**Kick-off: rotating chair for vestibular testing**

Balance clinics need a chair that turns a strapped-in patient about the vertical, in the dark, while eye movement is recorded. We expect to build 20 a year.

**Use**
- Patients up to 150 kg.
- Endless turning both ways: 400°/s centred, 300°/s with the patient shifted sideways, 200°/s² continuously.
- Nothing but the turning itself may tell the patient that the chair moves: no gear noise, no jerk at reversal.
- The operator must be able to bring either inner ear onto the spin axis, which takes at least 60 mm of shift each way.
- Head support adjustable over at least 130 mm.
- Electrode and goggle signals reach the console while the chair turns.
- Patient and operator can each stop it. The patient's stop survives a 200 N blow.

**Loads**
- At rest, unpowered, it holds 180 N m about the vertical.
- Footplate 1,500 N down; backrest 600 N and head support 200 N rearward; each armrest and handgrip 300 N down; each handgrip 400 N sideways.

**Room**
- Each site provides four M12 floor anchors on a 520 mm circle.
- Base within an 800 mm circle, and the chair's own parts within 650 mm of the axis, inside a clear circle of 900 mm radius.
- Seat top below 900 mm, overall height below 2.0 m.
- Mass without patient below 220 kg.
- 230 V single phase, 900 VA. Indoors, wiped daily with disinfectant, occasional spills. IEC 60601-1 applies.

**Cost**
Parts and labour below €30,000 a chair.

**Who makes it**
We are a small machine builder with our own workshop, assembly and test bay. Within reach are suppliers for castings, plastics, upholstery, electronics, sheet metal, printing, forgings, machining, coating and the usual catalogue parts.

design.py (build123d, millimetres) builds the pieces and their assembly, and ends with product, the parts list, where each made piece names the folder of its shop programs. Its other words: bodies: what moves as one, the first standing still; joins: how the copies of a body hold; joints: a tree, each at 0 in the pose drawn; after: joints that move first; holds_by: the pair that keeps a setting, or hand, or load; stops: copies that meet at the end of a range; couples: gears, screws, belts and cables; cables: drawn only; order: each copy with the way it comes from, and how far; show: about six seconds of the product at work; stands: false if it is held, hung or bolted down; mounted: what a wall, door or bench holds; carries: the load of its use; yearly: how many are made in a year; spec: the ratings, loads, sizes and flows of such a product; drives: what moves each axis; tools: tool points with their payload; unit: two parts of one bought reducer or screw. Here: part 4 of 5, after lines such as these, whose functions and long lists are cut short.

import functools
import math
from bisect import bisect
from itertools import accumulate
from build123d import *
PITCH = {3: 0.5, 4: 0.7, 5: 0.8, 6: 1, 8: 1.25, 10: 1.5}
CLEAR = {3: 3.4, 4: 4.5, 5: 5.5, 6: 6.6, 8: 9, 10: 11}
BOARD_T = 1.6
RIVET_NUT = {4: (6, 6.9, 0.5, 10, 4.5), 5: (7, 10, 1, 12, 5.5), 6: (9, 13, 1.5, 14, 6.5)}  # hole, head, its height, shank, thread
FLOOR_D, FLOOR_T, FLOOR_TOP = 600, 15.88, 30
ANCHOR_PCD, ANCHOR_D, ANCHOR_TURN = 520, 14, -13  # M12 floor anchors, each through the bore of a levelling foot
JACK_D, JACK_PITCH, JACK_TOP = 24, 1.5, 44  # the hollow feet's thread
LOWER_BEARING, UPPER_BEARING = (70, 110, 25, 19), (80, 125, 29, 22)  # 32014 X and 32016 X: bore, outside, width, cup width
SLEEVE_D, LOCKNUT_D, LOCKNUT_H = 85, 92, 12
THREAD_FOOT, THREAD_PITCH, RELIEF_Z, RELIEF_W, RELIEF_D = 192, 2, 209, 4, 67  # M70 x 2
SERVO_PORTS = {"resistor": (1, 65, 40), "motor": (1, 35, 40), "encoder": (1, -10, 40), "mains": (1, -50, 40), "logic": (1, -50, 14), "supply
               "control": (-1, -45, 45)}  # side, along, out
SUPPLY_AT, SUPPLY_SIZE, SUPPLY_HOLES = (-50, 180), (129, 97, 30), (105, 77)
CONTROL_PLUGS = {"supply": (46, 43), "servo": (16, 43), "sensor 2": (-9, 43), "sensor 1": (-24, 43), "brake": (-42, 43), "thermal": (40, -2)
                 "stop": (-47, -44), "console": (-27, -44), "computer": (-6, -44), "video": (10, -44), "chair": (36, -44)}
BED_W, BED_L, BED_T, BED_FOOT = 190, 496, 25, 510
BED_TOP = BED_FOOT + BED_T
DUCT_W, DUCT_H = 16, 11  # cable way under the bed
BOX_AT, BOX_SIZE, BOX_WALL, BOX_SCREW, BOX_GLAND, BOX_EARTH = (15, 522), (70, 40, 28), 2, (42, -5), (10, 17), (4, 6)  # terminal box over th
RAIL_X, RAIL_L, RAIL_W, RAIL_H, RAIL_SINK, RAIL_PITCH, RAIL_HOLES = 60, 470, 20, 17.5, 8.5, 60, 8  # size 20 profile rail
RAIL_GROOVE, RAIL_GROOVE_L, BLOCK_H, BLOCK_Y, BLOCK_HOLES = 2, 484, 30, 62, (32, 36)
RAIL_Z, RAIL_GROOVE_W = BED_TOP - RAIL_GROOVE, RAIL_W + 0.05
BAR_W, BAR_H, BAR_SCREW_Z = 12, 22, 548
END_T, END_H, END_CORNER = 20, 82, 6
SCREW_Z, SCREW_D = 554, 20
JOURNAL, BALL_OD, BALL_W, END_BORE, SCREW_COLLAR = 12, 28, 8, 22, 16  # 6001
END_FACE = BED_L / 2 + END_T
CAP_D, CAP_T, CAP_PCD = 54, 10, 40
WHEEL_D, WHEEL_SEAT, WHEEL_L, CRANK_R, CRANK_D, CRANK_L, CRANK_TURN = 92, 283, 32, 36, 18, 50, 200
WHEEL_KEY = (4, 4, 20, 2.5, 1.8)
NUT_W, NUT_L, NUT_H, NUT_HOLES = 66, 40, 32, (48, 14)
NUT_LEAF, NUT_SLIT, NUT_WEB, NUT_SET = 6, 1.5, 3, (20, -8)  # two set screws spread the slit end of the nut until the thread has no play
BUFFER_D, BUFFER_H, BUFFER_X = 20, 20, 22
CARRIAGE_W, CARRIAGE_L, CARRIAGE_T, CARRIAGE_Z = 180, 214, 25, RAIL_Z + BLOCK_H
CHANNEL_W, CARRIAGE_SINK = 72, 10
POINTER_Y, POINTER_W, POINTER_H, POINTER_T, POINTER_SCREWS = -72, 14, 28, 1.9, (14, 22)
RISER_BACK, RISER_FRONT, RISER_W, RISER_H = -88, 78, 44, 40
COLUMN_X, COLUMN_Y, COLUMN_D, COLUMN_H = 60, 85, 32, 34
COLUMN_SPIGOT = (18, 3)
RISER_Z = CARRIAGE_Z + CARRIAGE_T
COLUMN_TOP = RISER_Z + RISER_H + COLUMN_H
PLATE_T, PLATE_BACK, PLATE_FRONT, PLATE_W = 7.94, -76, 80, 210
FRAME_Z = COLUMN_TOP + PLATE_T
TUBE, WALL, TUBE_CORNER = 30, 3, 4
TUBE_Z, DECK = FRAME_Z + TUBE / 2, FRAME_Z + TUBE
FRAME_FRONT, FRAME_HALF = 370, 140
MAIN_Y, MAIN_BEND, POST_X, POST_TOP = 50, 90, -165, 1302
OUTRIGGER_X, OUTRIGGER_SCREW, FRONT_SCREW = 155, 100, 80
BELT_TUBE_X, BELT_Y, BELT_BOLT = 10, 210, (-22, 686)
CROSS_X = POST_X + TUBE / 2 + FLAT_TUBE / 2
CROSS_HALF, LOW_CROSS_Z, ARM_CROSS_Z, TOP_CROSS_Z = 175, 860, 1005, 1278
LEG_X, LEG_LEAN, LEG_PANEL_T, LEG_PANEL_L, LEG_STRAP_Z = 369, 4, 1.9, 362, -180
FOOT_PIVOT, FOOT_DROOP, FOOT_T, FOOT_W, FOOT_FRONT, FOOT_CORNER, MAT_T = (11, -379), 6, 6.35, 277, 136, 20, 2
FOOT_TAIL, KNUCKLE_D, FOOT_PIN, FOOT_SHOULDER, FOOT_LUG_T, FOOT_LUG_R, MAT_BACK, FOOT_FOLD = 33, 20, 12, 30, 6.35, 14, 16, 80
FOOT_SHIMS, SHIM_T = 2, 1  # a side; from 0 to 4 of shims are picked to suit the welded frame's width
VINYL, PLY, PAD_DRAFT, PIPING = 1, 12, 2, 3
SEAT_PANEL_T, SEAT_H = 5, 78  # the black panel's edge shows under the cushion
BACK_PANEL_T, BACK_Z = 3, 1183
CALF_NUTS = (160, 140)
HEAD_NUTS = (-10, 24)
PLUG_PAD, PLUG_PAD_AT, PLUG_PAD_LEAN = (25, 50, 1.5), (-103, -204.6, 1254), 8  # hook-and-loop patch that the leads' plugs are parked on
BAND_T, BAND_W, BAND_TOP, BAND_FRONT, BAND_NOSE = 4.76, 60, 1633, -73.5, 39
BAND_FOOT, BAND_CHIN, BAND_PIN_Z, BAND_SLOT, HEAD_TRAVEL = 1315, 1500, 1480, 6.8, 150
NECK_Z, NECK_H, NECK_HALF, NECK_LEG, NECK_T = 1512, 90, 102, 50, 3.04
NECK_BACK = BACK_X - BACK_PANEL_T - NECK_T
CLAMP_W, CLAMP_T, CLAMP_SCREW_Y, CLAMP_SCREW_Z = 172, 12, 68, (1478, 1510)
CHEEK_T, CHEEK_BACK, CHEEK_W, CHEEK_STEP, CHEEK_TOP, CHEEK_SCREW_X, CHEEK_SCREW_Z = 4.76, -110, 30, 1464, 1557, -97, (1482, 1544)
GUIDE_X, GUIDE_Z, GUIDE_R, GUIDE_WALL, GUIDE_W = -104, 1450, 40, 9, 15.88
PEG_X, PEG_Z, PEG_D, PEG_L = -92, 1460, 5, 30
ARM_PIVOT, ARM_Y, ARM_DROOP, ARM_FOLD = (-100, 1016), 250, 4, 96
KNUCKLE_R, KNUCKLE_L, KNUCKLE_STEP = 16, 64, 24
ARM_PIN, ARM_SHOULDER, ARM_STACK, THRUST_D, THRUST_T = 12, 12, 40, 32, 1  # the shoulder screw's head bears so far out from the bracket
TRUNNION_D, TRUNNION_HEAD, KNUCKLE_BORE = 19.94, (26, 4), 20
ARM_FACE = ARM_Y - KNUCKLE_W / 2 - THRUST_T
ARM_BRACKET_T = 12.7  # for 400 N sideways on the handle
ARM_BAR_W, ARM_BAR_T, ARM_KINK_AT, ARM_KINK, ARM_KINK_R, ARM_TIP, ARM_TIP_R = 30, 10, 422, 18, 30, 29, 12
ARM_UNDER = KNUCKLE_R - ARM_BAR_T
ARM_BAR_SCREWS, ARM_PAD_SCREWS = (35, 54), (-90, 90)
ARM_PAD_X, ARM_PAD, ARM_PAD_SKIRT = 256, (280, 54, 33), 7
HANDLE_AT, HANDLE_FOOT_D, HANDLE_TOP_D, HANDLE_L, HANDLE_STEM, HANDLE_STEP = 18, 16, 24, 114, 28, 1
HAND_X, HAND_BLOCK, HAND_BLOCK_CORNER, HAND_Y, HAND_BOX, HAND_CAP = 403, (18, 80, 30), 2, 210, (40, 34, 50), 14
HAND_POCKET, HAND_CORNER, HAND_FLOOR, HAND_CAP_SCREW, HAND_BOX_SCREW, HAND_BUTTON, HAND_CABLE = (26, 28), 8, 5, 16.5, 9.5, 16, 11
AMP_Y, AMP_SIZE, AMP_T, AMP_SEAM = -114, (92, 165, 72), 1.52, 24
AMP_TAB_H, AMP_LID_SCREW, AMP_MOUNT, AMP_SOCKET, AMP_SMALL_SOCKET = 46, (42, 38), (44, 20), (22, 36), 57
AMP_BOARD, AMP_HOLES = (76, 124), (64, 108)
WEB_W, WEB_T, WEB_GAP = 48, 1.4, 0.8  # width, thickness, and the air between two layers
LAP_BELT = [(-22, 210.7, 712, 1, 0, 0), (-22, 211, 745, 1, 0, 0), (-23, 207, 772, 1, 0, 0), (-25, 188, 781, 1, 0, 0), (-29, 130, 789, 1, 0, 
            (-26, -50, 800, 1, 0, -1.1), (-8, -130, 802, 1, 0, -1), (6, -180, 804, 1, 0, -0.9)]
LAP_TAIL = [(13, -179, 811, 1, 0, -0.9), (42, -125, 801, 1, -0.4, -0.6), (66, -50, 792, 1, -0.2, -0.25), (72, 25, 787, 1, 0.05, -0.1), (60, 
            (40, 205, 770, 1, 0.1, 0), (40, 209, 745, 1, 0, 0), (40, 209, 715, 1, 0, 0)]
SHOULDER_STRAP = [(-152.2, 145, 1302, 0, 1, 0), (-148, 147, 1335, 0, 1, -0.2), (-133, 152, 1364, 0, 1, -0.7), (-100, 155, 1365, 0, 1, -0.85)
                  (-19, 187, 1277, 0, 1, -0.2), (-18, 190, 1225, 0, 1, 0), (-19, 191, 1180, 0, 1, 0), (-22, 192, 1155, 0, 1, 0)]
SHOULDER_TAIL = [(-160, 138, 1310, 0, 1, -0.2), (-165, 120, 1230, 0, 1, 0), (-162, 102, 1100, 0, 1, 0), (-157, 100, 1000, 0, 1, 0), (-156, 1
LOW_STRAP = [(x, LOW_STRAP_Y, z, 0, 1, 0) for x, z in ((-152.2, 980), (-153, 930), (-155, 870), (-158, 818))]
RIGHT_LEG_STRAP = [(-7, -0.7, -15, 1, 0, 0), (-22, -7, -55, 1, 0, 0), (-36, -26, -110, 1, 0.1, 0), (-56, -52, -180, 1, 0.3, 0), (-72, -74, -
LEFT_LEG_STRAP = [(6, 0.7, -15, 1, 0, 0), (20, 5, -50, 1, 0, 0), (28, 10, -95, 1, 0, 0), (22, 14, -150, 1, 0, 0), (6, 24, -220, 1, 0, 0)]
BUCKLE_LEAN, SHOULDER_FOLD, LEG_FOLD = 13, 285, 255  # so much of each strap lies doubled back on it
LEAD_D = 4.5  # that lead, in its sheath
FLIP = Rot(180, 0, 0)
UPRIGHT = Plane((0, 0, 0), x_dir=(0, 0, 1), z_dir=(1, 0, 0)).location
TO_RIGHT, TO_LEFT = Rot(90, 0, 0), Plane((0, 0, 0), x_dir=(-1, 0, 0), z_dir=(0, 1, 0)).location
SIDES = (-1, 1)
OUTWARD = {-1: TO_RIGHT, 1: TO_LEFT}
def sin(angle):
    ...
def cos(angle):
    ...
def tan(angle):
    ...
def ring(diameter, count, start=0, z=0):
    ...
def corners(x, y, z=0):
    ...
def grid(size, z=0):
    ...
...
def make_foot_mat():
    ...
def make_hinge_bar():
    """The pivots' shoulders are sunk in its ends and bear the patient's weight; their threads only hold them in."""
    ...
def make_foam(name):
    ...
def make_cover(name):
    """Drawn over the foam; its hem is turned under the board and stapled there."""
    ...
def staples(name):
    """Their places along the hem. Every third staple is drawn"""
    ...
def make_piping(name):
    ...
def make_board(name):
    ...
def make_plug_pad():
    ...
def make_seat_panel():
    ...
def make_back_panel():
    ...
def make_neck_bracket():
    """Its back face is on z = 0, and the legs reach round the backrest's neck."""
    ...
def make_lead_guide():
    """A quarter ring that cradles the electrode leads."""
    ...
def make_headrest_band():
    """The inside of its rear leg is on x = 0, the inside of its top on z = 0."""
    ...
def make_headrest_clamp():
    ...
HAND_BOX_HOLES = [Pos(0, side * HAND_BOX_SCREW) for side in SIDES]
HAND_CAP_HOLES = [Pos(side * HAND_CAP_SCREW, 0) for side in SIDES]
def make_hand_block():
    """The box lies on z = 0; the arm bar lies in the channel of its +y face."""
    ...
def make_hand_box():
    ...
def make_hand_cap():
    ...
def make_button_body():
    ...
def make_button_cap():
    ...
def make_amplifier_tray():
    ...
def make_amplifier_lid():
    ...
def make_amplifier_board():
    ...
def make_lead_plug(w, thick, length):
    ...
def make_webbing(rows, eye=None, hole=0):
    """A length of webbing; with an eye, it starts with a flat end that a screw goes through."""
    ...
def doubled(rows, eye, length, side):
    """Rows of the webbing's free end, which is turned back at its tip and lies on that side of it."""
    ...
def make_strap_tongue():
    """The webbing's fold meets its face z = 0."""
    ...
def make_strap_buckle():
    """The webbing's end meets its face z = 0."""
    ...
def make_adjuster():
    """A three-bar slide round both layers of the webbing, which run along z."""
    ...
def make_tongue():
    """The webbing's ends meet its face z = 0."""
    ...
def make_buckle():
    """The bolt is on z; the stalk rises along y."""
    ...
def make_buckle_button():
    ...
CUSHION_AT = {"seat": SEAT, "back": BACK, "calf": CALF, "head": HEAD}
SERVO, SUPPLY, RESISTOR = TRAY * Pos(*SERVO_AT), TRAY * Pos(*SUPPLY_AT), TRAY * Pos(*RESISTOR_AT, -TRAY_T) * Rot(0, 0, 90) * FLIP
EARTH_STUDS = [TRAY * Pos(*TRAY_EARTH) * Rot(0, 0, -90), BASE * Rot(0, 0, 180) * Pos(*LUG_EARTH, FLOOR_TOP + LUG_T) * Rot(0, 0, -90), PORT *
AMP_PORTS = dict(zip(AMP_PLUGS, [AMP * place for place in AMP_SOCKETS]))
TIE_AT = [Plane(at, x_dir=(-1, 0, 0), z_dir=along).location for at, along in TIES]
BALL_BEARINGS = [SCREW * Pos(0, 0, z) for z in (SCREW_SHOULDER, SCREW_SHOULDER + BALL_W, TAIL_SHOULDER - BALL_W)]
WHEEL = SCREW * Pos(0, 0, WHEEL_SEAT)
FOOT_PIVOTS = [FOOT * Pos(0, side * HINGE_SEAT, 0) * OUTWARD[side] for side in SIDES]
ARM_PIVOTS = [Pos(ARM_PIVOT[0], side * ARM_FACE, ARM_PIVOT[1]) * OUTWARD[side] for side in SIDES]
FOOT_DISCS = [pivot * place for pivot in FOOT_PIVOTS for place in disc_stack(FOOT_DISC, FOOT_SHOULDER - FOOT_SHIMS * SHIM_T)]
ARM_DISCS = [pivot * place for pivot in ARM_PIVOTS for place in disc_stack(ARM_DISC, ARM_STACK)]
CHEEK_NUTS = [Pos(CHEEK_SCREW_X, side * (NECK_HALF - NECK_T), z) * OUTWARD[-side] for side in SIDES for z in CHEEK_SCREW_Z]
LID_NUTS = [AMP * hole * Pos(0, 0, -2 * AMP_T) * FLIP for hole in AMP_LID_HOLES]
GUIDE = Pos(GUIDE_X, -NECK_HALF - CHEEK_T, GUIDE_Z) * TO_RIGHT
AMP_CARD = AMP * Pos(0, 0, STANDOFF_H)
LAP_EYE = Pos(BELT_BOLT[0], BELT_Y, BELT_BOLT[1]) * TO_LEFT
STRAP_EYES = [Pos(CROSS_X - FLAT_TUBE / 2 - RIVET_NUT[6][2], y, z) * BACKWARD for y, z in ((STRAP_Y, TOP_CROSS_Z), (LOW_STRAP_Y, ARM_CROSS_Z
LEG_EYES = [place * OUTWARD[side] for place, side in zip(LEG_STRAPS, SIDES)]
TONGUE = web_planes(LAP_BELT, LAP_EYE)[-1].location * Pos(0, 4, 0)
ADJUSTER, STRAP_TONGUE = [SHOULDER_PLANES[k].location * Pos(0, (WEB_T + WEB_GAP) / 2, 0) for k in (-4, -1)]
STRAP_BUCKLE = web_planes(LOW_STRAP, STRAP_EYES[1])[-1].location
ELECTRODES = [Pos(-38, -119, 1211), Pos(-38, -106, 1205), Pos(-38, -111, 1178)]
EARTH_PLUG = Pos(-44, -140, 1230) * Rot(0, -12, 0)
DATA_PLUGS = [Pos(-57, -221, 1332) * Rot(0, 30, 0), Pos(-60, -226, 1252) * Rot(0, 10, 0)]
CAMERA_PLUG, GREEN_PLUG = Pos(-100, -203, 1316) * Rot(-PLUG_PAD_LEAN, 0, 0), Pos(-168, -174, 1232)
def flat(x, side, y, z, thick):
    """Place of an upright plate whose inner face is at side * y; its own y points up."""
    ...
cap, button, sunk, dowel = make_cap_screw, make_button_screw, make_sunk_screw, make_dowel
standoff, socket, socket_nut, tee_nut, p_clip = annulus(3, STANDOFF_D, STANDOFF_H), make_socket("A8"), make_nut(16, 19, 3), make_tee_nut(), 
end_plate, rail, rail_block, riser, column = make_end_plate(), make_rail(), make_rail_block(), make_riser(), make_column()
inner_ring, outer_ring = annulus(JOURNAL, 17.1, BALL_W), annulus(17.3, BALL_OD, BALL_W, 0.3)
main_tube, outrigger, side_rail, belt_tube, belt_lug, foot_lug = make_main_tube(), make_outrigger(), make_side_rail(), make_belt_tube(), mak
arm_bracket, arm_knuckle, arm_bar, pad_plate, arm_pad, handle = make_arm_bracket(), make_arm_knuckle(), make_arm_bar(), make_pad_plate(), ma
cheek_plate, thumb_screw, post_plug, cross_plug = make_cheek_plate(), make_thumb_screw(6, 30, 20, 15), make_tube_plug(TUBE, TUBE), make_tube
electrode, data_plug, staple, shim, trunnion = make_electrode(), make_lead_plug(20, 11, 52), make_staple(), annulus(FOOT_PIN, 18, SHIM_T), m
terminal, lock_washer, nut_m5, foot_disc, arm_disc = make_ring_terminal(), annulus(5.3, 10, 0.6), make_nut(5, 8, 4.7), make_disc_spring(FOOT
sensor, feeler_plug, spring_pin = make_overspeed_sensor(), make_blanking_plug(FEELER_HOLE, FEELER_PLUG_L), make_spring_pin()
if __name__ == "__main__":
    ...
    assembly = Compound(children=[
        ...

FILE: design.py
        *[place * rail_block for place in corners(RAIL_X, BLOCK_Y, RAIL_Z)],  # Rail block
        *[place * Pos(0, 0, RAIL_Z + RAIL_H - RAIL_SINK) * cap(5, 20) for place in RAIL_SCREWS],  # Rail screw
        Pos((BED_W - BAR_W) / 2, 0, BED_TOP) * make_scale_bar(),  # Scale bar-1
        Pos((BAR_W - BED_W) / 2, 0, BED_TOP) * make_side_bar(),  # Side bar-1
        *[end * end_plate for end in ENDS],  # End plate
        *[end * hole * Pos(0, 0, -11) * dowel(5, 30) for end in ENDS for hole in END_DOWELS],  # End dowel
        *[end * hole * Pos(0, 0, END_T - 7) * cap(6, 25) for end in ENDS for hole in END_HOLES],  # End screw
        *[end * hole * Pos(0, 0, END_T - 6) * cap(5, 25) for end in ENDS for hole in BAR_HOLES],  # Bar screw
        SCREW * make_lead_screw(),  # Lead screw-1
        Pos(0, 0, SCREW_Z) * make_slide_nut(),  # Slide nut-1
        *[Pos(0, 0, SCREW_Z) * place * Pos(0, 0, -NUT_SLIT) * make_set_screw(5, NUT_LEAF) for place in NUT_SETS],  # Nut set screw
        *[place * inner_ring for place in BALL_BEARINGS],  # Screw bearing inner
        *[place * outer_ring for place in BALL_BEARINGS],  # Screw bearing outer
        BALL_BEARINGS[2] * FLIP * make_circlip(JOURNAL),  # Screw circlip-1
        SCREW * Pos(0, 0, END_FACE) * make_bearing_cap(),  # Bearing cap-1
        *[SCREW * hole * Pos(0, 0, END_FACE + CAP_T - 5.5) * cap(5, 16) for hole in CAP_HOLES],  # Cap screw
        SCREW * Pos(0, 0, END_FACE) * make_wheel_spacer(),  # Wheel spacer-1
        SCREW * Pos(JOURNAL / 2 - WHEEL_KEY[3], 0, WHEEL_KEY_Z) * make_key(WHEEL_KEY),  # Wheel key-1
        WHEEL * make_handwheel(),  # Handwheel-1
        WHEEL * Pos(0, 0, WHEEL_WEB) * annulus(*WHEEL_RING, 1.5),  # Handwheel ring-1
        WHEEL * ring(2 * CRANK_R, 1, CRANK_TURN, WHEEL_L)[0] * make_crank(),  # Crank-1
        WHEEL * Pos(0, 0, WHEEL_L) * annulus(5.3, 18, 2.5, 0.5),  # Wheel washer-1
        WHEEL * Pos(0, 0, WHEEL_L + 2.5) * button(5, 12),  # Wheel screw-1
        LOCK * make_lock_block(),  # Lock block-1
        *[LOCK * hole * FLIP * cap(5, 30) for hole in LOCK_HOLES],  # Lock screw
        LEVER * make_lever_stud(),  # Lock stud-1
        LEVER * make_lever(),  # Lock lever-1
        *[place * Pos(0, 0, BED_TOP) * annulus(8.2, BUFFER_D, BUFFER_H) for place in BUFFERS],  # Stop buffer
        *[place * Pos(0, 0, BED_TOP + BUFFER_H) * cap(8, 40) for place in BUFFERS],  # Buffer screw
        TRUNK_CLIP * p_clip,  # Bed clip-1
        TRUNK_CLIP * Pos(0, 0, 2.4) * button(4, 10),  # Bed clip screw-1
        BOX * make_terminal_box(),  # Terminal box-1
        BOX * Pos(0, 0, BOX_SIZE[2] - BOX_WALL) * make_terminal_lid(),  # Terminal lid-1
        *[BOX * hole * Pos(0, 0, BOX_WALL) * button(4, 10) for hole in BOX_HOLES],  # Terminal box screw
        *[place * Pos(LEAD_D / 2, 0) * Rot(90, 0, 0) * Rot(0, 180, 0) * make_cable_tie_tie() for place in TIE_AT],  # Cable tie
        Pos(0, 0, CARRIAGE_Z) * make_carriage(),  # Carriage-1
        *[place * Pos(0, 0, RISER_Z - CARRIAGE_SINK) * cap(5, 20) for place in BLOCK_SCREWS],  # Block screw
        *[place * cap(6, 20) for place in grid(NUT_HOLES, RISER_Z - CARRIAGE_SINK)],  # Nut screw
        POINTER * make_pointer(),  # Pointer-1
        *[POINTER * Pos(0, v, POINTER_T) * button(3, 6) for v in POINTER_SCREWS],  # Pointer screw
        *[Pos(0, side * COLUMN_Y, RISER_Z) * riser for side in SIDES],  # Riser
        *[place * Pos(0, 0, RISER_Z + RISER_H - COLUMN_SPIGOT[1]) * column for place in COLUMNS],  # Column
        *[place * Pos(0, 0, FRAME_Z) * cap(10, 100) for place in COLUMNS],  # Column screw
        Pos(0, 0, COLUMN_TOP) * make_seat_plate(),  # Seat plate-1
        *[Pos(FRAME_FRONT - TUBE, side * MAIN_Y, TUBE_Z) * main_tube for side in SIDES],  # Main tube
        Pos(FRAME_FRONT - TUBE / 2, 0, TUBE_Z) * make_front_tube(),  # Front tube-1
        *[Pos(OUTRIGGER_X, 0, TUBE_Z) * turn * outrigger for turn in ring(0, 2, 180)],  # Outrigger
        *[Pos(FRAME_FRONT - TUBE, side * (FRAME_HALF - TUBE / 2), TUBE_Z) * Rot(0, 0, 90) * side_rail for side in SIDES],  # Side rail
        *[Pos(BELT_TUBE_X, 0, TUBE_Z) * turn * belt_tube for turn in ring(0, 2, 180)],  # Belt tube
        *[flat(BELT_BOLT[0], side, BELT_Y - PLATE_T, BELT_BOLT[1], PLATE_T) * belt_lug for side in SIDES],  # Belt lug
        Pos(CROSS_X, 0, LOW_CROSS_Z) * make_low_cross_tube(),  # Low cross tube-1
        Pos(CROSS_X, 0, ARM_CROSS_Z) * make_arm_cross_tube(),  # Arm cross tube-1
        Pos(CROSS_X, 0, TOP_CROSS_Z) * make_top_cross_tube(),  # Top cross tube-1
        *[flat(ARM_PIVOT[0], side, ARM_FACE - ARM_BRACKET_T, ARM_PIVOT[1], ARM_BRACKET_T) * arm_bracket for side in SIDES],  # Arm bracket
        LEG * Pos(-TUBE / 2, TUBE / 2 - FRAME_HALF, 0) * make_right_hanger(),  # Right hanger-1
        LEG * Pos(-TUBE / 2, FRAME_HALF - TUBE / 2, 0) * make_left_hanger(),  # Left hanger-1
        CALF * make_leg_panel(),  # Leg panel-1
        *[LEG * flat(FOOT_PIVOT[0], side, FRAME_HALF, FOOT_PIVOT[1], FOOT_LUG_T) * foot_lug for side in SIDES],  # Foot lug
        *[Pos(POST_X, side * MAIN_Y, POST_TOP) * post_plug for side in SIDES],  # Post plug
        *[Pos(x, side * FRAME_HALF, TUBE_Z) * OUTWARD[side] * post_plug for x in (OUTRIGGER_X, FRAME_FRONT - TUBE / 2) for side in SIDES],  # Seat tube plug
        *[Pos(CROSS_X, side * CROSS_HALF, z) * OUTWARD[side] * cross_plug for z in (LOW_CROSS_Z, TOP_CROSS_Z) for side in SIDES],  # Cross tube plug
        FOOT * Pos(0, 0, -KNUCKLE_D / 2) * make_footplate(),  # Footplate-1
        FOOT * TO_RIGHT * make_hinge_bar(),  # Hinge bar-1
        FOOT * Pos(0, 0, -KNUCKLE_D / 2) * make_foot_mat(),  # Foot mat-1
        *[place * foot_disc for place in FOOT_DISCS],  # Foot disc spring
        *[place * Pos(0, 0, FOOT_SHOULDER - (FOOT_SHIMS - k) * SHIM_T) * shim for place in FOOT_PIVOTS for k in range(FOOT_SHIMS)],  # Foot shim
        *[place * make_shoulder_screw(FOOT_PIN - 0.03, FOOT_SHOULDER, 10, 16, 18, 8) for place in FOOT_PIVOTS],  # Foot pivot
        SEAT * make_seat_panel(),  # Seat panel-1
        SEAT * make_board("seat"),  # Seat board-1
        SEAT * make_foam("seat"),  # Seat foam-1
        SEAT * make_cover("seat"),  # Seat cover-1
        SEAT * make_piping("seat"),  # Seat piping-1
        *[SEAT * place * staple for place in staples("seat")],  # Seat staple
        *[SEAT * place * Pos(0, 0, PLY) * tee_nut for place in SEAT_NUTS],  # Seat tee nut
        *[SEAT * place * Pos(0, 0, -SEAT_PANEL_T - WALL) * FLIP * button(6, 20) for place in SEAT_NUTS],  # Seat screw
        BACK * make_back_panel(),  # Back panel-1
        BACK * make_board("back"),  # Back board-1
        BACK * make_foam("back"),  # Back foam-1
        BACK * make_cover("back"),  # Back cover-1
        BACK * make_piping("back"),  # Back piping-1
        *[BACK * place * staple for place in staples("back")],  # Back staple
        *[BACK * place * Pos(0, 0, PLY) * tee_nut for place in BACK_NUTS + CLAMP_NUTS],  # Back tee nut
        *[BACK * place * Pos(0, 0, -BACK_PANEL_T - WALL) * FLIP * button(6, 20) for place in BACK_NUTS],  # Back screw
        Pos(PLUG_PAD_AT) * Rot(-PLUG_PAD_LEAN, 0, 0) * Rot(0, 0, PAD_DRAFT) * TO_RIGHT * make_plug_pad(),  # Plug pad-1
        CALF * make_board("calf"),  # Calf board-1
        CALF * make_foam("calf"),  # Calf foam-1
        CALF * make_cover("calf"),  # Calf cover-1
        CALF * make_piping("calf"),  # Calf piping-1
        *[CALF * place * staple for place in staples("calf")],  # Calf staple
        *[CALF * place * tee_nut for place in grid(CALF_NUTS, PLY)],  # Calf tee nut
        *[CALF * place * FLIP * button(6, 12) for place in grid(CALF_NUTS, -LEG_PANEL_T)],  # Calf screw
        HEAD * make_board("head"),  # Head board-1
        HEAD * make_foam("head"),  # Head foam-1
        HEAD * make_cover("head"),  # Head cover-1
        HEAD * make_piping("head"),  # Head piping-1
        *[HEAD * place * staple for place in staples("head")],  # Head staple
        *[HEAD * Pos(x, 0, PLY) * tee_nut for x in HEAD_NUTS],  # Head tee nut
        *[HEAD * Pos(x, 0, -BAND_T) * FLIP * button(6, 16) for x in HEAD_NUTS],  # Head screw
        Pos(NECK_BACK, 0, BAND_TOP) * make_headrest_band(),  # Headrest band-1
        Pos(NECK_BACK, 0, NECK_Z) * UPRIGHT * make_neck_bracket(),  # Neck bracket-1
        *[BACK * place * Pos(0, 0, -BACK_PANEL_T - NECK_T + 0.1) * FLIP * sunk(4, 16, 8) for place in NECK_WOOD],  # Neck screw
        *[flat(GUIDE_X, side, NECK_HALF, GUIDE_Z, CHEEK_T) * cheek_plate for side in SIDES],  # Cheek plate
        GUIDE * make_lead_guide(),  # Lead guide-1
        *[GUIDE * hole * Pos(0, 0, GUIDE_W) * button(3, 20) for hole in GUIDE_HOLES],  # Guide screw
        *[Pos(CHEEK_SCREW_X, side * (NECK_HALF + CHEEK_T), z) * OUTWARD[side] * annulus(4.3, 9, 0.8) for side in SIDES for z in CHEEK_SCREW_Z],  # Cheek washer
        *[Pos(CHEEK_SCREW_X, side * (NECK_HALF + CHEEK_T + 0.8), z) * OUTWARD[side] * button(4, 12) for side in SIDES for z in CHEEK_SCREW_Z],  # Cheek screw
        *[place * make_clinch_nut(4) for place in CHEEK_NUTS],  # Cheek nut
        *[Pos(PEG_X, side * NECK_HALF, PEG_Z) * OUTWARD[side] * dowel(PEG_D, PEG_L) for side in SIDES],  # Lead peg
        CLAMP * make_headrest_clamp(),  # Headrest clamp-1
        CLAMP * Pos(0, BAND_PIN_Z - NECK_Z) * dowel(6, CLAMP_T),  # Headrest stop pin-1
        *[CLAMP * hole * Pos(0, 0, CLAMP_T) * thumb_screw for hole in CLAMP_HOLES],  # Headrest screw
        *[ARM[side] * arm_knuckle for side in SIDES],  # Arm knuckle
        *[ARM[side] * arm_bar for side in SIDES],  # Arm bar
        *[ARM[side] * Pos(x, 0, 11 - KNUCKLE_R) * FLIP * cap(8, 20) for side in SIDES for x in ARM_BAR_SCREWS],  # Arm bar screw
        *[ARM[side] * place * Pos(0, 0, KNUCKLE_R) * Rot(0, 0, 90) * spring_pin for side in SIDES for place in ARM_BAR_PINS],  # Arm bar pin
        *[ARM[side] * Pos(ARM_PAD_X, 0, KNUCKLE_R) * pad_plate for side in SIDES],  # Pad plate
        *[ARM[side] * Pos(ARM_PAD_X, 0, KNUCKLE_R - ARM_PAD_SKIRT) * arm_pad for side in SIDES],  # Arm pad
        *[ARM[side] * Pos(ARM_PAD_X + x, 0, ARM_UNDER) * FLIP * button(5, 16) for side in SIDES for x in ARM_PAD_SCREWS],  # Pad screw
        *[ARM[side] * TIP * Pos(HANDLE_AT, 0, ARM_BAR_T / 2) * handle for side in SIDES],  # Handle
        *[ARM[side] * TIP * Pos(HANDLE_AT, 0, -ARM_BAR_T / 2) * FLIP * button(8, 30) for side in SIDES],  # Handle screw
        *[place * Pos(0, 0, -ARM_BRACKET_T - TRUNNION_HEAD[1]) * trunnion for place in ARM_PIVOTS],  # Arm trunnion
        *[place * annulus(KNUCKLE_BORE + 0.3, THRUST_D, THRUST_T) for place in ARM_PIVOTS],  # Arm thrust washer
        *[place * arm_disc for place in ARM_DISCS],  # Arm disc spring
        *[place * Pos(0, 0, ARM_STACK - ARM_SHOULDER) * make_shoulder_screw(ARM_PIN - 0.03, ARM_SHOULDER, 10, 16, 18, 8) for place in ARM_PIVOTS],  # Arm pivot
        *[Pos(ARM_PIVOT[0] + hole.position.X, side * ARM_FACE, ARM_PIVOT[1] + hole.position.Y) * OUTWARD[side] * cap(8, 12) for side in SIDES for hole in ARM_STOP_HOLES],  # Arm stop
        HAND * make_hand_block(),  # Hand block-1
        ARM[1] * HAND_KNOB * Pos(0, 0, ARM_UNDER - HAND_BLOCK[2]) * FLIP * make_thumb_screw(6, 40, 20, 12),  # Hand knob-1
        HAND * Pos(0, 0, -HAND_BLOCK[0]) * FLIP * make_cable_bush(HAND_CABLE, HAND_BLOCK[0] + HAND_FLOOR),  # Hand grommet-1
        HAND * make_hand_box(),  # Hand box-1
        *[HAND * hole * Pos(0, 0, HAND_FLOOR) * cap(4, 12) for hole in HAND_BOX_HOLES],  # Hand box screw
        HAND * Pos(0, 0, HAND_BOX[2]) * make_hand_cap(),  # Hand cap-1
        *[HAND * hole * Pos(0, 0, HAND_BOX[2] + HAND_CAP) * button(3, 20) for hole in HAND_CAP_HOLES],  # Hand cap screw
        HAND * Pos(0, 0, HAND_BOX[2] + HAND_CAP) * make_button_body(),  # Patient button body-1
        HAND * Pos(0, 0, HAND_BOX[2] + HAND_CAP) * make_button_cap(),  # Patient button cap-1
        AMP * make_amplifier_tray(),  # Amplifier tray-1
        *[AMP * hole * button(3, 6) for hole in grid(AMP_MOUNT, AMP_T)],  # Amplifier screw
        *[AMP * hole * standoff for hole in grid(AMP_HOLES)],  # Amplifier standoff
        AMP_CARD * make_amplifier_board(),  # Amplifier board-1
        *[AMP_CARD * hole * button(3, 6) for hole in grid(AMP_HOLES, BOARD_T)],  # Amplifier board screw
        AMP_PORTS["electrodes"] * make_patient_socket(),  # Patient socket-1
        AMP_PORTS["goggles"] * make_socket("X8"),  # Goggle socket-1
        AMP_PORTS["trunk"] * make_socket("A12"),  # Trunk socket-1
        AMP_PORTS["hand"] * socket,  # Amplifier socket-1
        AMP_PORTS["buckle"] * make_buckle_socket(),  # Buckle socket-1
        AMP_PORTS["electrodes"] * Pos(0, 0, -AMP_T) * FLIP * make_nut(14, 17, 4),  # Patient socket nut-1
        *[AMP_PORTS[name] * Pos(0, 0, -AMP_T) * FLIP * socket_nut for name in ("goggles", "trunk", "hand")],  # Amplifier socket nut
        AMP_PORTS["buckle"] * Pos(0, 0, -AMP_T) * FLIP * make_nut(10, 13, 2.5),  # Buckle socket nut-1
        AMP_PORTS["electrodes"] * make_patient_plug(),  # Patient plug-1
        AMP_PORTS["goggles"] * make_cable_plug("X8"),  # Goggle plug-1
        AMP_PORTS["trunk"] * make_cable_plug("A12"),  # Trunk plug-1
        AMP_PORTS["hand"] * make_cable_plug("A8"),  # Cable plug-1
        AMP_PORTS["buckle"] * make_buckle_plug(),  # Buckle plug-1
        AMP * make_amplifier_lid(),  # Amplifier lid-1
        *[AMP * hole * button(3, 6) for hole in AMP_LID_HOLES],  # Lid screw

        *[place * make_clinch_nut(3) for place in LID_NUTS],  # Lid nut
        *[place * make_rivet_nut(4) for place in (BACK_CLIP, ARM_CLIP)],  # Frame clip nut
        *[place * p_clip for place in (BACK_CLIP, ARM_CLIP)],  # Frame clip
        *[place * Pos(0, 0, 2.4) * button(4, 16) for place in (BACK_CLIP, ARM_CLIP)],  # Frame clip screw
        *[place * electrode for place in ELECTRODES],  # Electrode clip
        EARTH_PLUG * make_lead_plug(7, 7, 38),  # Reference plug-1
        *[place * data_plug for place in DATA_PLUGS],  # Data plug
        CAMERA_PLUG * make_lead_plug(19, 11, 52),  # Camera plug-1
        GREEN_PLUG * make_lead_plug(15, 15, 42),  # Sensor plug-1
        BUCKLE * make_buckle(),  # Buckle-1
        BUCKLE * make_buckle_button(),  # Buckle button-1
        make_webbing(LAP_BELT, LAP_EYE, CLEAR[10]),  # Lap belt-1
        TONGUE * make_tongue(),  # Belt tongue-1
        make_webbing(LAP_TAIL),  # Lap belt tail-1
        LAP_EYE * Pos(0, 0, WEB_T) * annulus(10.5, 30, 2.5),  # Belt washer-1
        *[place * make_hexagon_bolt(10, 25, 16, 6.4) for place in (BUCKLE * Pos(0, 0, 3), LAP_EYE * Pos(0, 0, WEB_T + 2.5))],  # Belt bolt
        *[Pos(BELT_BOLT[0], side * (BELT_Y - PLATE_T), BELT_BOLT[1]) * OUTWARD[-side] * make_lock_nut(10, 16, 8.4, 3) for side in SIDES],  # Belt nut
        make_webbing(SHOULDER_STRAP, STRAP_EYES[0], CLEAR[6]),  # Shoulder strap-1
        make_webbing(doubled(SHOULDER_STRAP, STRAP_EYES[0], SHOULDER_FOLD, 1) + SHOULDER_TAIL),  # Shoulder strap tail-1
        ADJUSTER * make_adjuster(),  # Strap adjuster-1
        STRAP_TONGUE * make_strap_tongue(),  # Strap tongue-1
        make_webbing(LOW_STRAP, STRAP_EYES[1], CLEAR[6]),  # Low strap-1
        STRAP_BUCKLE * make_strap_buckle(),  # Strap buckle-1
        *[eye * make_rivet_nut(6) for eye in STRAP_EYES],  # Strap nut
        *[eye * Pos(0, 0, WEB_T) * annulus(6.4, 18, 1.6) for eye in STRAP_EYES],  # Strap washer
        *[eye * Pos(0, 0, WEB_T + 1.6) * button(6, 20) for eye in STRAP_EYES],  # Strap screw
        LEG_STRAPS[0] * make_webbing(RIGHT_LEG_STRAP, TO_RIGHT, CLEAR[5]),  # Right leg strap-1
        LEG_STRAPS[0] * make_webbing(doubled(RIGHT_LEG_STRAP, TO_RIGHT, LEG_FOLD, 1)),  # Right leg strap tail-1
        LEG_STRAPS[1] * make_webbing(LEFT_LEG_STRAP, TO_LEFT, CLEAR[5]),  # Left leg strap-1
        *[eye * make_rivet_nut(5) for eye in LEG_EYES],  # Leg strap nut
        *[eye * Pos(0, 0, WEB_T) * annulus(5.3, 15, 1.2) for eye in LEG_EYES],  # Leg strap washer
        *[eye * Pos(0, 0, WEB_T + 1.2) * button(5, 16) for eye in LEG_EYES],  # Leg strap screw
    ])


# ---------------------------------------------------------------- product
def made(material, finish, *names, **more):
    return {name: {"folder": name.lower().replace(" ", "_"), "material": material, "finish": finish, **more} for name in names}


def standard(size, *names, **more):
    return {name: {"bought": size, **more} for name in names}


def unit(title, *parts):
    """Parts of one bought unit: name, material, finish, grams, and further entries."""
    return {name: {"bought": title, "material": material, "finish": finish, "grams": grams, **(more[0] if more else {})} for name, material, finish, grams, *more in parts}


def threads(d, pitch, male, *spans):
    return {"threads": [{"male": male, "d": d, "pitch": pitch, "from": list(a), "to": list(b)} for a, b in spans]}


def down(places, depth):
    return [(tuple(p.position), tuple((p * Pos(0, 0, -depth)).position)) for p in places]


def panel_socket(name, material, finish, grams, thread, mate=None):
    """thread holds it in the panel and mate takes the plug: diameter, pitch, length."""
    found = threads(*thread[:2], True, ((0, 0, -thread[2]), (0, 0, 0)))["threads"] + (threads(*mate[:2], False, ((0, 0, 4 - mate[2]), (0, 0, 4)))["threads"] if mate else [])
    return name, material, finish, grams, {"threads": found}


def m12_socket(title, *names):
    return unit(f"circular connector M12 {title}, panel socket, 30 V", *[panel_socket(name, "brass", "nickel", 21, (16, 1.5, 15), (12, 1, 9)) for name in names])


def m12_plug(title, name):
    return unit(f"moulded cable plug M12 {title}, straight, 30 V", (name, "TPU", "light grey plastic", 15, threads(12, 1, True, ((0, 0, -4.5), (0, 0, 4)))))


def rivet_nut(name, d, grams):
    _, _, height, length, thread = RIVET_NUT[d]
    return name, "steel", "zinc steel", grams, threads(d, PITCH[d], False, *down([Pos(0, 0, thread - height - length)], thread))


def one(*names):
    return [f"{name}-1" for name in names]


def many(name, count, first=1):
    return [f"{name}-{k}" for k in range(first, first + count)]


def way(frame, x=0, y=0, z=0):
    return [round(v, 5) for v in (frame * Pos(x, y, z)).position - frame.position]


def spot(frame, x=0, y=0, z=0):
    return [round(v, 3) for v in (frame * Pos(x, y, z)).position]


def put(copies, side=None, travel=60, **more):
    copies = [copies] if isinstance(copies, str) else copies
    return {"put": copies, **({"from": side, "travel": travel} if side else {}), **more}


def each(name, places, travel=40, first=1):
    """One step for each copy, which comes down the z axis of its place."""
    return [put(f"{name}-{k}", way(place, z=1), travel) for k, place in enumerate(places, first)]


def group(name, *steps):
    return {"group": name, "steps": list(steps)}


def cushion(name, nuts):
    out = way(CUSHION_AT[name.lower()], z=1)
    return group(f"{name} cushion", put(f"{name} board-1"), put(many(f"{name} tee nut", nuts), out, 20), put(f"{name} foam-1", out, 30), put(f"{name} cover-1", out, 110),
                 put(f"{name} piping-1", out, 60), put(many(f"{name} staple", len(staples(name.lower()))), [-v for v in out], 15))


def route(body, frame, points, bend):
    """A cable's way through corners, each rounded to that radius: points with their directions."""
    points = [Vector(p) for p in points]
    ways = [(b - a).normalized() for a, b in zip(points, points[1:])]
    marks = [(points[0], ways[0])]
    for p, a, b in zip(points[1:], ways, ways[1:]):
        half = a.get_angle(b) / 2
        middle = p + (b - a).normalized() * bend * (1 / cos(half) - 1)
        marks += [(p - a * bend * tan(half), a), (middle, (a + b).normalized()), (p + b * bend * tan(half), b)]
    marks.append((points[-1], ways[-1]))
    marks = [m for m, n in zip(marks, marks[1:] + [None]) if n is None or (m[0] - n[0]).length > 2]
    return [[body, spot(frame, *p), way(frame, *t)] for p, t in marks]


def cable(d, finish, *runs):
    return {"d": d, "finish": finish, "through": [mark for run in runs for mark in run]}


def wire(d, finish, *points, body="base", frame=DRIVE):
    return cable(d, finish, route(body, frame, points, 3.3 * d))


def seen(frame, x=0, y=0, z=0, within=DRIVE):
    return tuple((within.inverse() * frame * Pos(x, y, z)).position)


def polar(radius, turn, z):
    return radius * cos(turn), radius * sin(turn), z


def to_servo(name, *points, d, finish):
    return wire(d, finish, *points, *[seen(SERVO * servo_port(name), z=z) for z in (50 if SERVO_PORTS[name][0] > 0 else 26, 10)])


def to_control(name, out, *points, d, finish="grey plastic"):
    return wire(d, finish, *points, *[seen(CONTROL, *CONTROL_PLUGS[name], z) for z in (out, BOARD_T)])


def earth_wire(start, end, *points):
    """From one ring terminal to another."""
    return wire(3, EARTH_GREEN, *[seen(start, x, 0, 2.8) for x in (20, 34)], *points, *[seen(end, x, 0, 2.8) for x in (34, 20)])


def hanging(d, *points):
    return cable(d, "#d9d6bd plastic", [["chair", list(p)] for p in points])


UP, DOWN, FRONT, AFT, LEFT, RIGHT = [0, 0, 1], [0, 0, -1], [1, 0, 0], [-1, 0, 0], [0, 1, 0], [0, -1, 0]
OUT = (RIGHT, LEFT)
WORLD = Location()
BLACK, ORANGE, GREY, BEIGE = "#161616 paint", "#e8640a paint", "#b9babb plastic", "#c9c49a paint"
ANODISED, EARTH_GREEN = "black anodised", "#7fa828 plastic"
STEEL, SHEET, ALLOY = "mild steel S235", "steel DC01", "aluminium 6061-T6"
FLEXIBLE = {"flexible": True}
CUSHION_NAMES = ("Seat", "Back", "Calf", "Head")
FRAME_WELDS = [("Front tube-1", "Main tube-1"), ("Front tube-1", "Main tube-2"), ("Right hanger-1", "Front tube-1"), ("Left hanger-1", "Front tube-1"), ("Leg panel-1", "Right hanger-1"),
               ("Leg panel-1", "Left hanger-1"), ("Foot lug-1", "Right hanger-1"), ("Foot lug-2", "Left hanger-1"),
               *[pair for k in (1, 2) for pair in ((f"Main tube-{k}", "Seat plate-1"), (f"Outrigger-{k}", f"Main tube-{k}"), (f"Side rail-{k}", f"Outrigger-{k}"), (f"Side rail-{k}", "Front tube-1"),
                                                   (f"Belt tube-{k}", f"Main tube-{k}"), (f"Belt lug-{k}", f"Belt tube-{k}"), (f"Arm bracket-{k}", "Arm cross tube-1"),
                                                   (f"Arm trunnion-{k}", f"Arm bracket-{k}"),
                                                   *[(f"{level} cross tube-1", f"Main tube-{k}") for level in ("Low", "Arm", "Top")])]]
PLUG_TOPS = [place * Pos(0, 0, 42) for place in AMP_PORTS.values()]
DUCT_Z = BED_FOOT + DUCT_H / 2
BED_EYE, BACK_EYE, ARM_EYE = [spot(clip, -12, 0, 5.2) for clip in (TRUNK_CLIP, BACK_CLIP, ARM_CLIP)]
PEG_TOP = PEG_Z + PEG_D / 2


def earth_stud(k):
    out = way(EARTH_STUDS[k - 1], z=1)
    return [put(copy, out, 20) for copy in (f"Earth terminal-{k + 4}", f"Earth lock washer-{k + 2}", f"Earth nut-{k}")]


def earth_screw(k, place, *terminals):
    """The k-th screw, with its lock washer and the ring terminals under it."""
    return [put(copy, way(place, z=1), 20) for copy in (*[f"Earth terminal-{n}" for n in terminals], f"Earth lock washer-{k + 4}", f"Earth screw-{k}")]


def armrest(k):
    arm = ARM[SIDES[k - 1]]
    above, below = way(arm, z=1), way(arm, z=-1)
    return [group(f"arm pad {k}", put(f"Pad plate-{k}"), put(f"Arm pad-{k}", above, 20)),
            group(f"armrest {k}", put(f"Arm knuckle-{k}"), put(f"Arm bar-{k}", above, 30), put(many("Arm bar screw", 2, 2 * k - 1), below, 40), put(many("Arm bar pin", 2, 2 * k - 1), above, 30),
                  put(f"@arm pad {k}", above, 20), put(many("Pad screw", 2, 2 * k - 1), below, 30), put(f"Handle-{k}", way(arm * TIP, z=1), 20), put(f"Handle screw-{k}", way(arm * TIP, z=-1), 40))]


product = {
    "name": "Rotating vestibular testing chair",
    "yearly": 20,
    "pieces": {
        **made(STEEL, "dark grey paint", "Floor plate", **threads(JACK_D, JACK_PITCH, False, *down(ring(ANCHOR_PCD, 4, ANCHOR_TURN), FLOOR_T))),
        **made(STEEL, "dark grey paint", "Foot ring", "Pedestal shell", "Top ring"),
        **made(STEEL, "zinc steel", "Slip ring bracket", "Tray", "Pillar", "Wheel spacer", "Speed wheel"),
        **made(SHEET, "zinc steel", "Connector panel"),
        **made(ALLOY, "aluminium", "Lower housing", "Upper housing", "Rotor hub", "Brake plate", "Bed", "End plate", "Column", "Lock block", "Headrest clamp", "Hand box", "Pad plate", "Lead guide"),
        **made("steel C45", "blackened steel", "Spindle", "Hub"),
        **made("structural steel S355", "blackened steel", "Motor housing"),
        **made("steel C45", "steel", "Seal sleeve"),
        **made(SHEET, ORANGE, "Dome"),
        **made(STEEL, ORANGE, "Post", "Skirt", "Cover lug"),
        **made("aluminium 5052-H32", BLACK, "Panel", "Rear panel"),
        **made("aluminium 5052-H32", "aluminium", "Pointer"),
        **made(ALLOY, ANODISED, "Adapter plate", "Side bar", "Scale bar", "Bearing cap", "Carriage", "Riser", "Handle", "Hand block", "Hand cap"),
        **made(STEEL, BLACK, "Seat plate", "Main tube", "Front tube", "Outrigger", "Side rail", "Belt tube", "Belt lug", "Low cross tube", "Arm cross tube", "Top cross tube", "Arm bracket",
               "Right hanger", "Left hanger", "Leg panel", "Foot lug", "Cheek plate"),
        **made("structural steel S355", BLACK, "Arm knuckle", "Footplate", "Hinge bar", "Arm trunnion"),
        **made("alloy steel 42CrMo4", BLACK, "Arm bar"),  # quenched and tempered bar
        **made(STEEL, "#b9babb paint", "Headrest band", "Neck bracket"),
        **made("rubber", "#2b2b2b rubber", "Foot mat"),
        **made("foam", "#1c1c1c plastic", "Arm pad"),
        **made("plywood", "birch", *[f"{name} board" for name in CUSHION_NAMES]),
        **made("foam", "#e6dfb8 plastic", *[f"{name} foam" for name in CUSHION_NAMES]),
        **made("fabric", GREY, *[f"{name} cover" for name in CUSHION_NAMES]),
        **made("ABS", "black plastic", "Back panel", "Seat panel"),
        **made(SHEET, BEIGE, "Amplifier tray", "Amplifier lid"),
        **made("FR4", "green plastic", "Control board", "Amplifier board"),
        **standard("ISO4762 M3x6", "Slip ring screw"), **standard("ISO4762 M3x16", "Sensor screw", "Reader screw"),
        **standard("ISO4762 M4x10", "Filter screw", "Limiter screw"), **standard("ISO4762 M4x12", "Hand box screw", "Contactor screw"),
        **standard("ISO4762 M5x8", "Frame earth screw"), **standard("ISO4762 M5x10", "Earth screw"), **standard("ISO4762 M5x16", "Cap screw"), **standard("ISO4762 M5x20", "Rail screw", "Block screw"),
        **standard("ISO4762 M5x25", "Bar screw", finish="stainless steel"), **standard("ISO4762 M5x30", "Lock screw"),
        **standard("ISO4762 M6x16", "Tray screw", "Connector panel screw"), **standard("ISO4762 M6x20", "Nut screw", "Closing screw"), **standard("ISO4762 M6x25", "End screw", finish="stainless steel"),
        **standard("ISO4762 M8x12", "Arm stop", finish="stainless steel"), **standard("ISO4762 M8x20", "Cover screw", "Arm bar screw"), **standard("ISO4762 M8x25", "Pedestal screw", "Bed screw"),
        **standard("ISO4762 M8x30", "Hub screw", "Upper housing screw"), **standard("ISO4762 M8x40", "Buffer screw", "Lower housing screw"),
        **standard("ISO4762 M8x80", "Transformer screw"), **standard("ISO4762 M8x90", "Pillar screw"), **standard("ISO4762 M8x110", "Brake screw"), **standard("ISO4762 M10x100", "Column screw"),
        **standard("ISO7380 M3x6", "Supply screw", "Control board screw", "Pointer screw", "Amplifier screw", "Amplifier board screw", "Lid screw", finish="stainless steel"), **standard("ISO7380 M3x20", "Hand cap screw", "Guide screw", finish="stainless steel"),
        **standard("ISO7380 M3x6", "Panel screw", finish="blackened steel"), **standard("ISO7380 M4x12", "Cheek screw", finish="stainless steel"), **standard("ISO7089 M4", "Cheek washer", finish="stainless steel"),
        **standard("ISO7380 M4x16", "Frame clip screw"), **standard("ISO7380 M4x10", "Bed clip screw", "Terminal box screw"), **standard("ISO4026 M5x6", "Nut set screw"),
        **standard("ISO7380 M5x16", "Leg strap screw", finish="blackened steel"), **standard("ISO7380 M5x12", "Wheel screw", finish="stainless steel"), **standard("ISO7380 M5x16", "Pad screw"),
        **standard("ISO7380 M6x12", "Calf screw"), **standard("ISO7380 M6x16", "Head screw"), **standard("ISO7380 M6x20", "Seat screw", "Back screw", "Strap screw"),
        **standard("ISO7380 M8x30", "Handle screw", finish="blackened steel"),
        **standard("ISO10642 M3x10", "Inlet screw"), **standard("ISO10642 M10x30", "Adapter screw"), **standard("WOOD 4x16", "Neck screw"), **standard("ISO4026 M4x6", "Encoder set screw"),
        **standard("ISO4017 M10x25", "Belt bolt", finish="zinc steel"), **standard("ISO7040 M10", "Belt nut"), **standard("ISO10511 M3", "Inlet nut"),
        **standard("ISO7089 M8", "Cover washer"), **standard("ISO4032 M5", "Servo nut", "Earth nut"), **standard("ISO4032 M4", "Resistor nut"),
        **standard("STUD M5x12", "Servo stud", "Earth stud"), **standard("STUD M4x10", "Resistor stud"), **standard("CLINCH M4", "Cheek nut"), **standard("CLINCH M3", "Lid nut"),
        **unit("M4 steel rivet nut, small head, set in a 3 wall", rivet_nut("Frame clip nut", 4, 1.1)),
        **unit("M5 steel rivet nut, flat head, set in a 3 wall", rivet_nut("Leg strap nut", 5, 1.96)),
        **unit("M6 steel rivet nut, flat head, set in a 3 wall", rivet_nut("Strap nut", 6, 4.28)),
        **standard("ISO2338 5x30", "End dowel", "Lead peg"), **standard("ISO2338 6x12", "Headrest stop pin"), **standard("ISO2338 8x20", "Hub dowel"), **standard("ISO2338 6x10", "Stator dowel"),
        **standard("ISO2338 8x24", "Bed dowel"), **standard("ISO2338 8x30", "Spindle dowel"), **standard("ISO2338 3x12", "Reader dowel"),
        **standard("STANDOFF M3x10", "Control standoff", "Amplifier standoff"), **standard("BEARING 6001", "Screw bearing inner", "Screw bearing outer"),
        **unit("hollow levelling foot M24 x 1.5, bore 14 for an M12 anchor, base 60, 5000 kg", ("Levelling foot", "steel", "zinc steel", 245, threads(JACK_D, JACK_PITCH, True, ((0, 0, 10), (0, 0, JACK_TOP))))),
        **unit("thin nut M24 x 1.5, ISO 8675", ("Foot locknut", "steel", "zinc steel", 62, threads(JACK_D, JACK_PITCH, False, ((0, 0, 0), (0, 0, 12))))),
        **unit("slotted spring pin ISO 8752 6 x 20, heavy duty, 26.04 kN", ("Arm bar pin", "spring steel", "blackened spring steel", 2.63)),
        **unit("frameless torque motor 250 x 50, stator with keyway, 325 V, 55 N m rated, 136 N m peak, 450 W", ("Motor stator", "electrical steel", "steel", 7600), ("Motor winding", "copper", "copper", 1100),
               ("Motor rotor", "steel and NdFeB", "nickel", 2950)),
        **unit("taper roller bearing 32016 X, 80 x 125 x 29", ("Upper bearing cup", "bearing steel", "steel", 420), ("Upper bearing cone", "bearing steel", "steel", 850)),
        **unit("taper roller bearing 32014 X, 70 x 110 x 25", ("Lower bearing cup", "bearing steel", "steel", 290), ("Lower bearing cone", "bearing steel", "steel", 550)),
        **unit("shaft seal DIN 3760 A 100 x 125 x 12, NBR", ("Upper seal", "rubber NBR", "black rubber", 75)),
        **unit("shaft seal DIN 3760 A 85 x 110 x 12, NBR", ("Lower seal", "rubber NBR", "black rubber", 65)),
        **unit("V-ring seal V-90A, NBR", ("V-ring", "rubber NBR", "black rubber", 16)),
        **unit("self-locking locknut KMK 14, M70 x 2", ("Spindle locknut", "steel", "steel", 250, threads(LOWER_BEARING[0], THREAD_PITCH, False, ((0, 0, 0), (0, 0, LOCKNUT_H))))),
        **unit("parallel key 20 x 12 x 56, round ends, DIN 6885", ("Rotor key", "steel C45", "steel", 97)),
        **unit("parallel key 10 x 8 x 32, round ends, DIN 6885", ("Brake key", "steel C45", "steel", 19)),
        **unit("parallel key 4 x 4 x 20, round ends, DIN 6885", ("Wheel key", "steel C45", "steel", 2.4)),
        **unit("shaft circlip DIN 471 75 x 2.5, groove 72 x 2.65", ("Rotor circlip", "spring steel", "blackened spring steel", 25)),
        **unit("shaft circlip DIN 471 35 x 1.5, groove 33 x 1.6", ("Brake circlip", "spring steel", "blackened spring steel", 4)),
        **unit("shaft circlip DIN 471 12 x 1, groove 11.5 x 1.1", ("Screw circlip", "spring steel", "blackened spring steel", 0.5)),
        **unit("inductive overspeed sensor, block type, face 7, range 2, 24 V, PNP, make and break outputs", ("Overspeed sensor", "PBT", "yellow plastic", 15)),
        **unit("magnetic encoder ring and reader 81, bore 40, absolute 20 bit, 5 V, air gap 0.1 to 0.4", ("Encoder reader", "aluminium", ANODISED, 32),
               ("Encoder ring", "stainless steel", "stainless steel", 384, threads(4, 0.7, False, *down(ENCODER_SET, 8)))),
        **unit("spring-applied holding brake 180 N m, 24 V 82 W, bore 35, 190 x 91, flange", ("Brake body", "steel", "blackened steel", 8500), ("Brake armature", "steel", "zinc steel", 2300),
               ("Brake disc", "aluminium", "dark grey plastic", 500), ("Brake hub", "steel", "blackened steel", 350)),
        **unit("capsule slip ring 25 mm, 2 earth ways of 15 A and 18 ways of 2 A, gold on gold, loose leads in a sleeve", ("Slip ring case", "aluminium", ANODISED, 60), ("Slip ring rotor", "PBT", "black plastic", 20)),
        **unit("servo drive 230 V 750 W, 4 A rated, 12 A peak, with its own control supply input and two-channel safe torque off", ("Servo drive", "aluminium", "dark grey paint", 1100)),
        **unit("enclosed power supply 230 V to 24 V 108 W, 4.5 A", ("Power supply", "aluminium", "aluminium", 340, threads(3, 0.5, False, *down([h * FLIP for h in grid(SUPPLY_HOLES)], 3.8)))),
        **unit("braking resistor 68 ohm 100 W, aluminium case, with thermal switch", ("Braking resistor", "aluminium", "aluminium", 170)),
        **unit("toroidal isolating transformer 230 V to 230 V 900 VA, potted centre, with thermal fuse", ("Transformer", "steel and copper", "black plastic", 6200)),
        **unit("mains filter 230 V 6 A, medical", ("Mains filter", "steel", "nickel", 115)),
        **unit("inrush current limiter 230 V 16 A, 22 ohm with bypass relay and thermal fuse", ("Inrush limiter", "PA66", "light grey plastic", 110)),
        **unit("mini contactor 230 V 9 A, 3 poles and a mirror break contact, coil 24 V 3 W, 45 x 58 x 57", ("Line contactor", "PA66", "light grey plastic", 225)),
        **unit("terminal box 70 x 40 x 28, 14 spring terminals, 30 V, with cable gland and clip-on lid", ("Terminal box", "PC", "light grey plastic", 48), ("Terminal lid", "PC", "light grey plastic", 6.5)),
        **unit("cable tie 2.5 x 100, nylon, 80 N", ("Cable tie", "pa66", "natural white nylon", 0.3, FLEXIBLE)),
        **unit("ring terminal M5, 1.5 to 2.5 mm2", ("Earth terminal", "copper", "tin", 1.2)),
        **unit("IEC appliance inlet with switch and fuses, C14, 230 V 10 A, screwed", ("Mains inlet", "PA66", "black plastic", 28), ("Mains switch", "PA66", "red plastic", 1.5)),
        **unit("emergency stop button 22 mm, 40 mm head, twist release, 2 NC contacts, 24 V", ("Stop button body", "PA66", "yellow plastic", 14, threads(22, 1.5, True, ((0, 0, -13), (0, 0, -0.5)))),
               ("Stop button head", "PA66", "red plastic", 14), ("Stop button contacts", "PA66", "dark grey plastic", 28),
               ("Stop button nut", "PA66", "black plastic", 4, threads(22, 1.5, False, ((0, 0, 0), (0, 0, 6))))),
        **m12_socket("A, 8 pins", "Base socket", "Amplifier socket"), **m12_socket("A, 12 pins", "Trunk socket"), **m12_socket("B, 5 pins", "Computer socket"),
        **m12_socket("X, 8 pins", "Video socket", "Goggle socket"),
        **unit("circular connector M8 A, 4 pins, panel socket, 30 V", panel_socket("Buckle socket", "brass", "nickel", 8, (10, 0.75, 12), (8, 1, 7))),
        **unit("panel nut M10 x 0.75, 13 across flats", ("Buckle socket nut", "brass", "nickel", 1.4, threads(10, 0.75, False, ((0, 0, 0), (0, 0, 2.5))))),
        **unit("touch-proof push-pull patient connector, plastic, 4 pins, keyed, socket with nut and plug", panel_socket("Patient socket", "PSU", "light grey plastic", 4, (14, 1, 15)),
               ("Patient socket nut", "PSU", "light grey plastic", 0.6, threads(14, 1, False, ((0, 0, 0), (0, 0, 4)))), ("Patient plug", "PSU", "light grey plastic", 7)),
        **unit("panel nut M16 x 1.5, 19 across flats", *[(name, "brass", "nickel", 2.8, threads(16, 1.5, False, ((0, 0, 0), (0, 0, 3)))) for name in ("Base socket nut", "Amplifier socket nut")]),
        **m12_plug("A, 8 pins", "Cable plug"), **m12_plug("A, 12 pins", "Trunk plug"), **m12_plug("X, 8 pins", "Goggle plug"),
        **unit("moulded cable plug M8 A, 4 pins, straight, 30 V", ("Buckle plug", "TPU", "black plastic", 6, threads(8, 1, True, ((0, 0, -2.5), (0, 0, 4))))),
        **unit("profile rail and carriages 20, standard, 470 long, 17.8 kN", ("Rail", "bearing steel", "steel", 1040),
               ("Rail block", "bearing steel", "steel", 300, threads(5, 0.8, False, *down(grid(BLOCK_HOLES, BLOCK_H), 6)))),
        **unit("lead screw Tr20 x 4, self-locking, ends machined, with a slit bronze-lined block nut, adjustable for backlash", ("Lead screw", "steel C45", "steel", 1200, threads(5, 0.8, False, *down([Pos(0, 0, SCREW_END)], 12))),
               ("Slide nut", "bronze and steel", "blackened steel", 550,
                {"threads": threads(6, 1, False, *down(grid(NUT_HOLES, NUT_H / 2), 15))["threads"] + threads(5, 0.8, False, *down(NUT_SETS, NUT_LEAF))["threads"]})),
        **unit("disc handwheel 92, bore 12 H7 with keyway, revolving handle", ("Handwheel", "bakelite", "black plastic", 150), ("Handwheel ring", "aluminium", "aluminium", 5),
               ("Crank", "bakelite", "black plastic", 25)),
        **unit("shaft end washer 5.3 x 18 x 2.5", ("Wheel washer", "stainless steel", "stainless steel", 4.5)),
        **unit("adjustable clamping lever M6 x 32, lever 45 mm, zinc", ("Lock stud", "steel", "blackened steel", 12, threads(6, 1, True, ((0, 0, 0), (0, 0, -32)))), ("Lock lever", "zinc", BLACK, 22)),
        **unit("rubber-metal buffer bush 8 x 20 x 20, steel inner sleeve", ("Stop buffer", "rubber NR and steel", "black rubber", 14)),
        **unit("rubber cable bush for a 35 hole, grips an 8 mm cable", ("Spindle grommet", "rubber EPDM", "black rubber", 13)),
        **unit("rubber cable bush for a 14 hole, grips an 8 mm cable", ("Motor grommet", "rubber EPDM", "black rubber", 3.4)),
        **unit("rubber cable bush for an 11 hole, grips an 8 mm cable", ("Hand grommet", "rubber EPDM", "black rubber", 2)),
        **unit("rubber blanking plug for a 12 hole", ("Feeler hole plug", "rubber EPDM", "black rubber", 1.7)),
        **unit("serrated lock washer DIN 6798 A 5.3", ("Earth lock washer", "spring steel", "zinc steel", 0.3)),
        **unit("cable clip, P form, for an 8 mm cable and an M4 screw", *[(name, "PA66", "black plastic", 0.75) for name in ("Bed clip", "Frame clip")]),
        **unit("tube end plug for tube 30 x 30 x 3", *[(name, "polyethylene", "black plastic", 5) for name in ("Post plug", "Seat tube plug")]),
        **unit("tube end plug for tube 40 x 20 x 3", ("Cross tube plug", "polyethylene", "black plastic", 4.5)),
        **unit("shoulder screw 12 x 30, M10, ISO 7379, 12.9", ("Foot pivot", "alloy steel 12.9", "blackened steel", 49.1, threads(10, 1.5, True, ((0, 0, 0), (0, 0, -16))))),
        **unit("conical spring 25 x 12.2 x 0.9 to DIN 2093, squeezed from 1.6 to 1.15", ("Foot disc spring", "spring steel 51CrV4", "blackened steel", 2.64)),
        **unit("shim ring 12 x 18 x 1, steel, DIN 988", ("Foot shim", "steel", "steel", 1.11)),
        **unit("conical spring 25 x 12.2 x 1.5 to DIN 2093, squeezed from 2.05 to 1.7", ("Arm disc spring", "spring steel 51CrV4", "blackened steel", 4.4)),
        **unit("thrust washer 20.3 x 32 x 1, bronze", ("Arm thrust washer", "phosphor bronze", "bronze", 4.2)),
        **unit("shoulder screw 12 x 12, M10, ISO 7379, 12.9", ("Arm pivot", "alloy steel 12.9", "blackened steel", 34, threads(10, 1.5, True, ((0, 0, 0), (0, 0, -16))))),
        **unit("drive-in tee nut M6, barrel 7.7, flange 19", *[(f"{name} tee nut", "mild steel", "zinc steel", 3.8, threads(6, 1, False, ((0, 0, -7.7), (0, 0, 1.3)))) for name in CUSHION_NAMES]),
        **unit("vinyl piping cord 3 mm, cut to length", *[(f"{name} piping", "rubber", GREY, grams) for name, grams in zip(CUSHION_NAMES, (14, 19, 9, 4))]),
        **unit("upholstery staple 80/8, crown 12.8, leg 8", *[(f"{name} staple", "steel", "zinc steel", 0.13) for name in CUSHION_NAMES]),
        **unit("self-adhesive hook-and-loop patch 25 x 50", ("Plug pad", "polyester fabric", "#2b2b2b fabric", 0.8)),
        **unit("knurled thumb screw M6 x 30, with collar, head 20 x 15, brass", ("Headrest screw", "brass", "brass", 26, threads(6, 1, True, ((0, 0, 0), (0, 0, -30))))),
        **unit("knurled thumb screw M6 x 40, plastic head 20 x 12", ("Hand knob", "steel", "black plastic", 11, threads(6, 1, True, ((0, 0, 0), (0, 0, -40))))),
        **unit("stop push button M16 x 1, 22 head, 2 NC contacts with positive opening, 24 V 1 A", ("Patient button body", "PA66", "black plastic", 10, threads(HAND_BUTTON, 1, True, ((0, 0, 0), (0, 0, -12)))),
               ("Patient button cap", "PC", "red plastic", 1.8)),
        **unit("electrode snap clip, on its lead", ("Electrode clip", "PVC", "#c8202c plastic", 1.5)),
        **unit("touch-proof plug 1.5 mm, on its lead", ("Reference plug", "PVC", "black plastic", 2)),
        **unit("goggle data plug, on its lead", ("Data plug", "PVC", "#d9d2b0 plastic", 14)),
        **unit("camera plug, on its lead", ("Camera plug", "PVC", "black plastic", 13)),
        **unit("head sensor plug, on its lead", ("Sensor plug", "PVC", "#1f8a70 plastic", 10)),
        **unit("seat belt buckle on a stalk, with a latch switch of two contacts", ("Buckle", "steel and PA6", "black plastic", 240), ("Buckle button", "PA6", "#f04a1c plastic", 6)),
        **unit("static lap belt, 48 webbing, with adjusting tongue", ("Lap belt", "polyester fabric", "#1a1a1c fabric", 36, FLEXIBLE), ("Lap belt tail", "polyester fabric", "#1a1a1c fabric", 30, FLEXIBLE),
               ("Belt tongue", "steel and PA6", "black plastic", 85)),
        **unit("shoulder strap 1200, 48 webbing, with adjuster and tongue", ("Shoulder strap", "polyester fabric", "#1a1a1c fabric", 24, FLEXIBLE),
               ("Shoulder strap tail", "polyester fabric", "#1a1a1c fabric", 50, FLEXIBLE), ("Strap adjuster", "acetal", "#2e2e32 plastic", 20), ("Strap tongue", "steel", "blackened steel", 25)),
        **unit("shoulder strap's lower half, 48 webbing, with release buckle", ("Low strap", "polyester fabric", "#1a1a1c fabric", 14, FLEXIBLE), ("Strap buckle", "steel and PA6", "black plastic", 60)),
        **unit("hook-and-loop leg strap, 48 webbing, long half of 600", ("Right leg strap", "polyester fabric", "#1a1a1c fabric", 25, FLEXIBLE),
               ("Right leg strap tail", "polyester fabric", "#1a1a1c fabric", 17, FLEXIBLE)),
        **unit("hook-and-loop leg strap, 48 webbing, short half", ("Left leg strap", "polyester fabric", "#1a1a1c fabric", 16, FLEXIBLE)),
        **unit("large washer ISO 7093 M10", ("Belt washer", "steel", "zinc steel", 12)),
        **unit("large washer ISO 7093 M6", ("Strap washer", "steel", "blackened steel", 2.8)),
        **unit("large washer ISO 7093 M5", ("Leg strap washer", "steel", "blackened steel", 1.5)),
    },
    "bodies": {
        "base": one("Floor plate"),
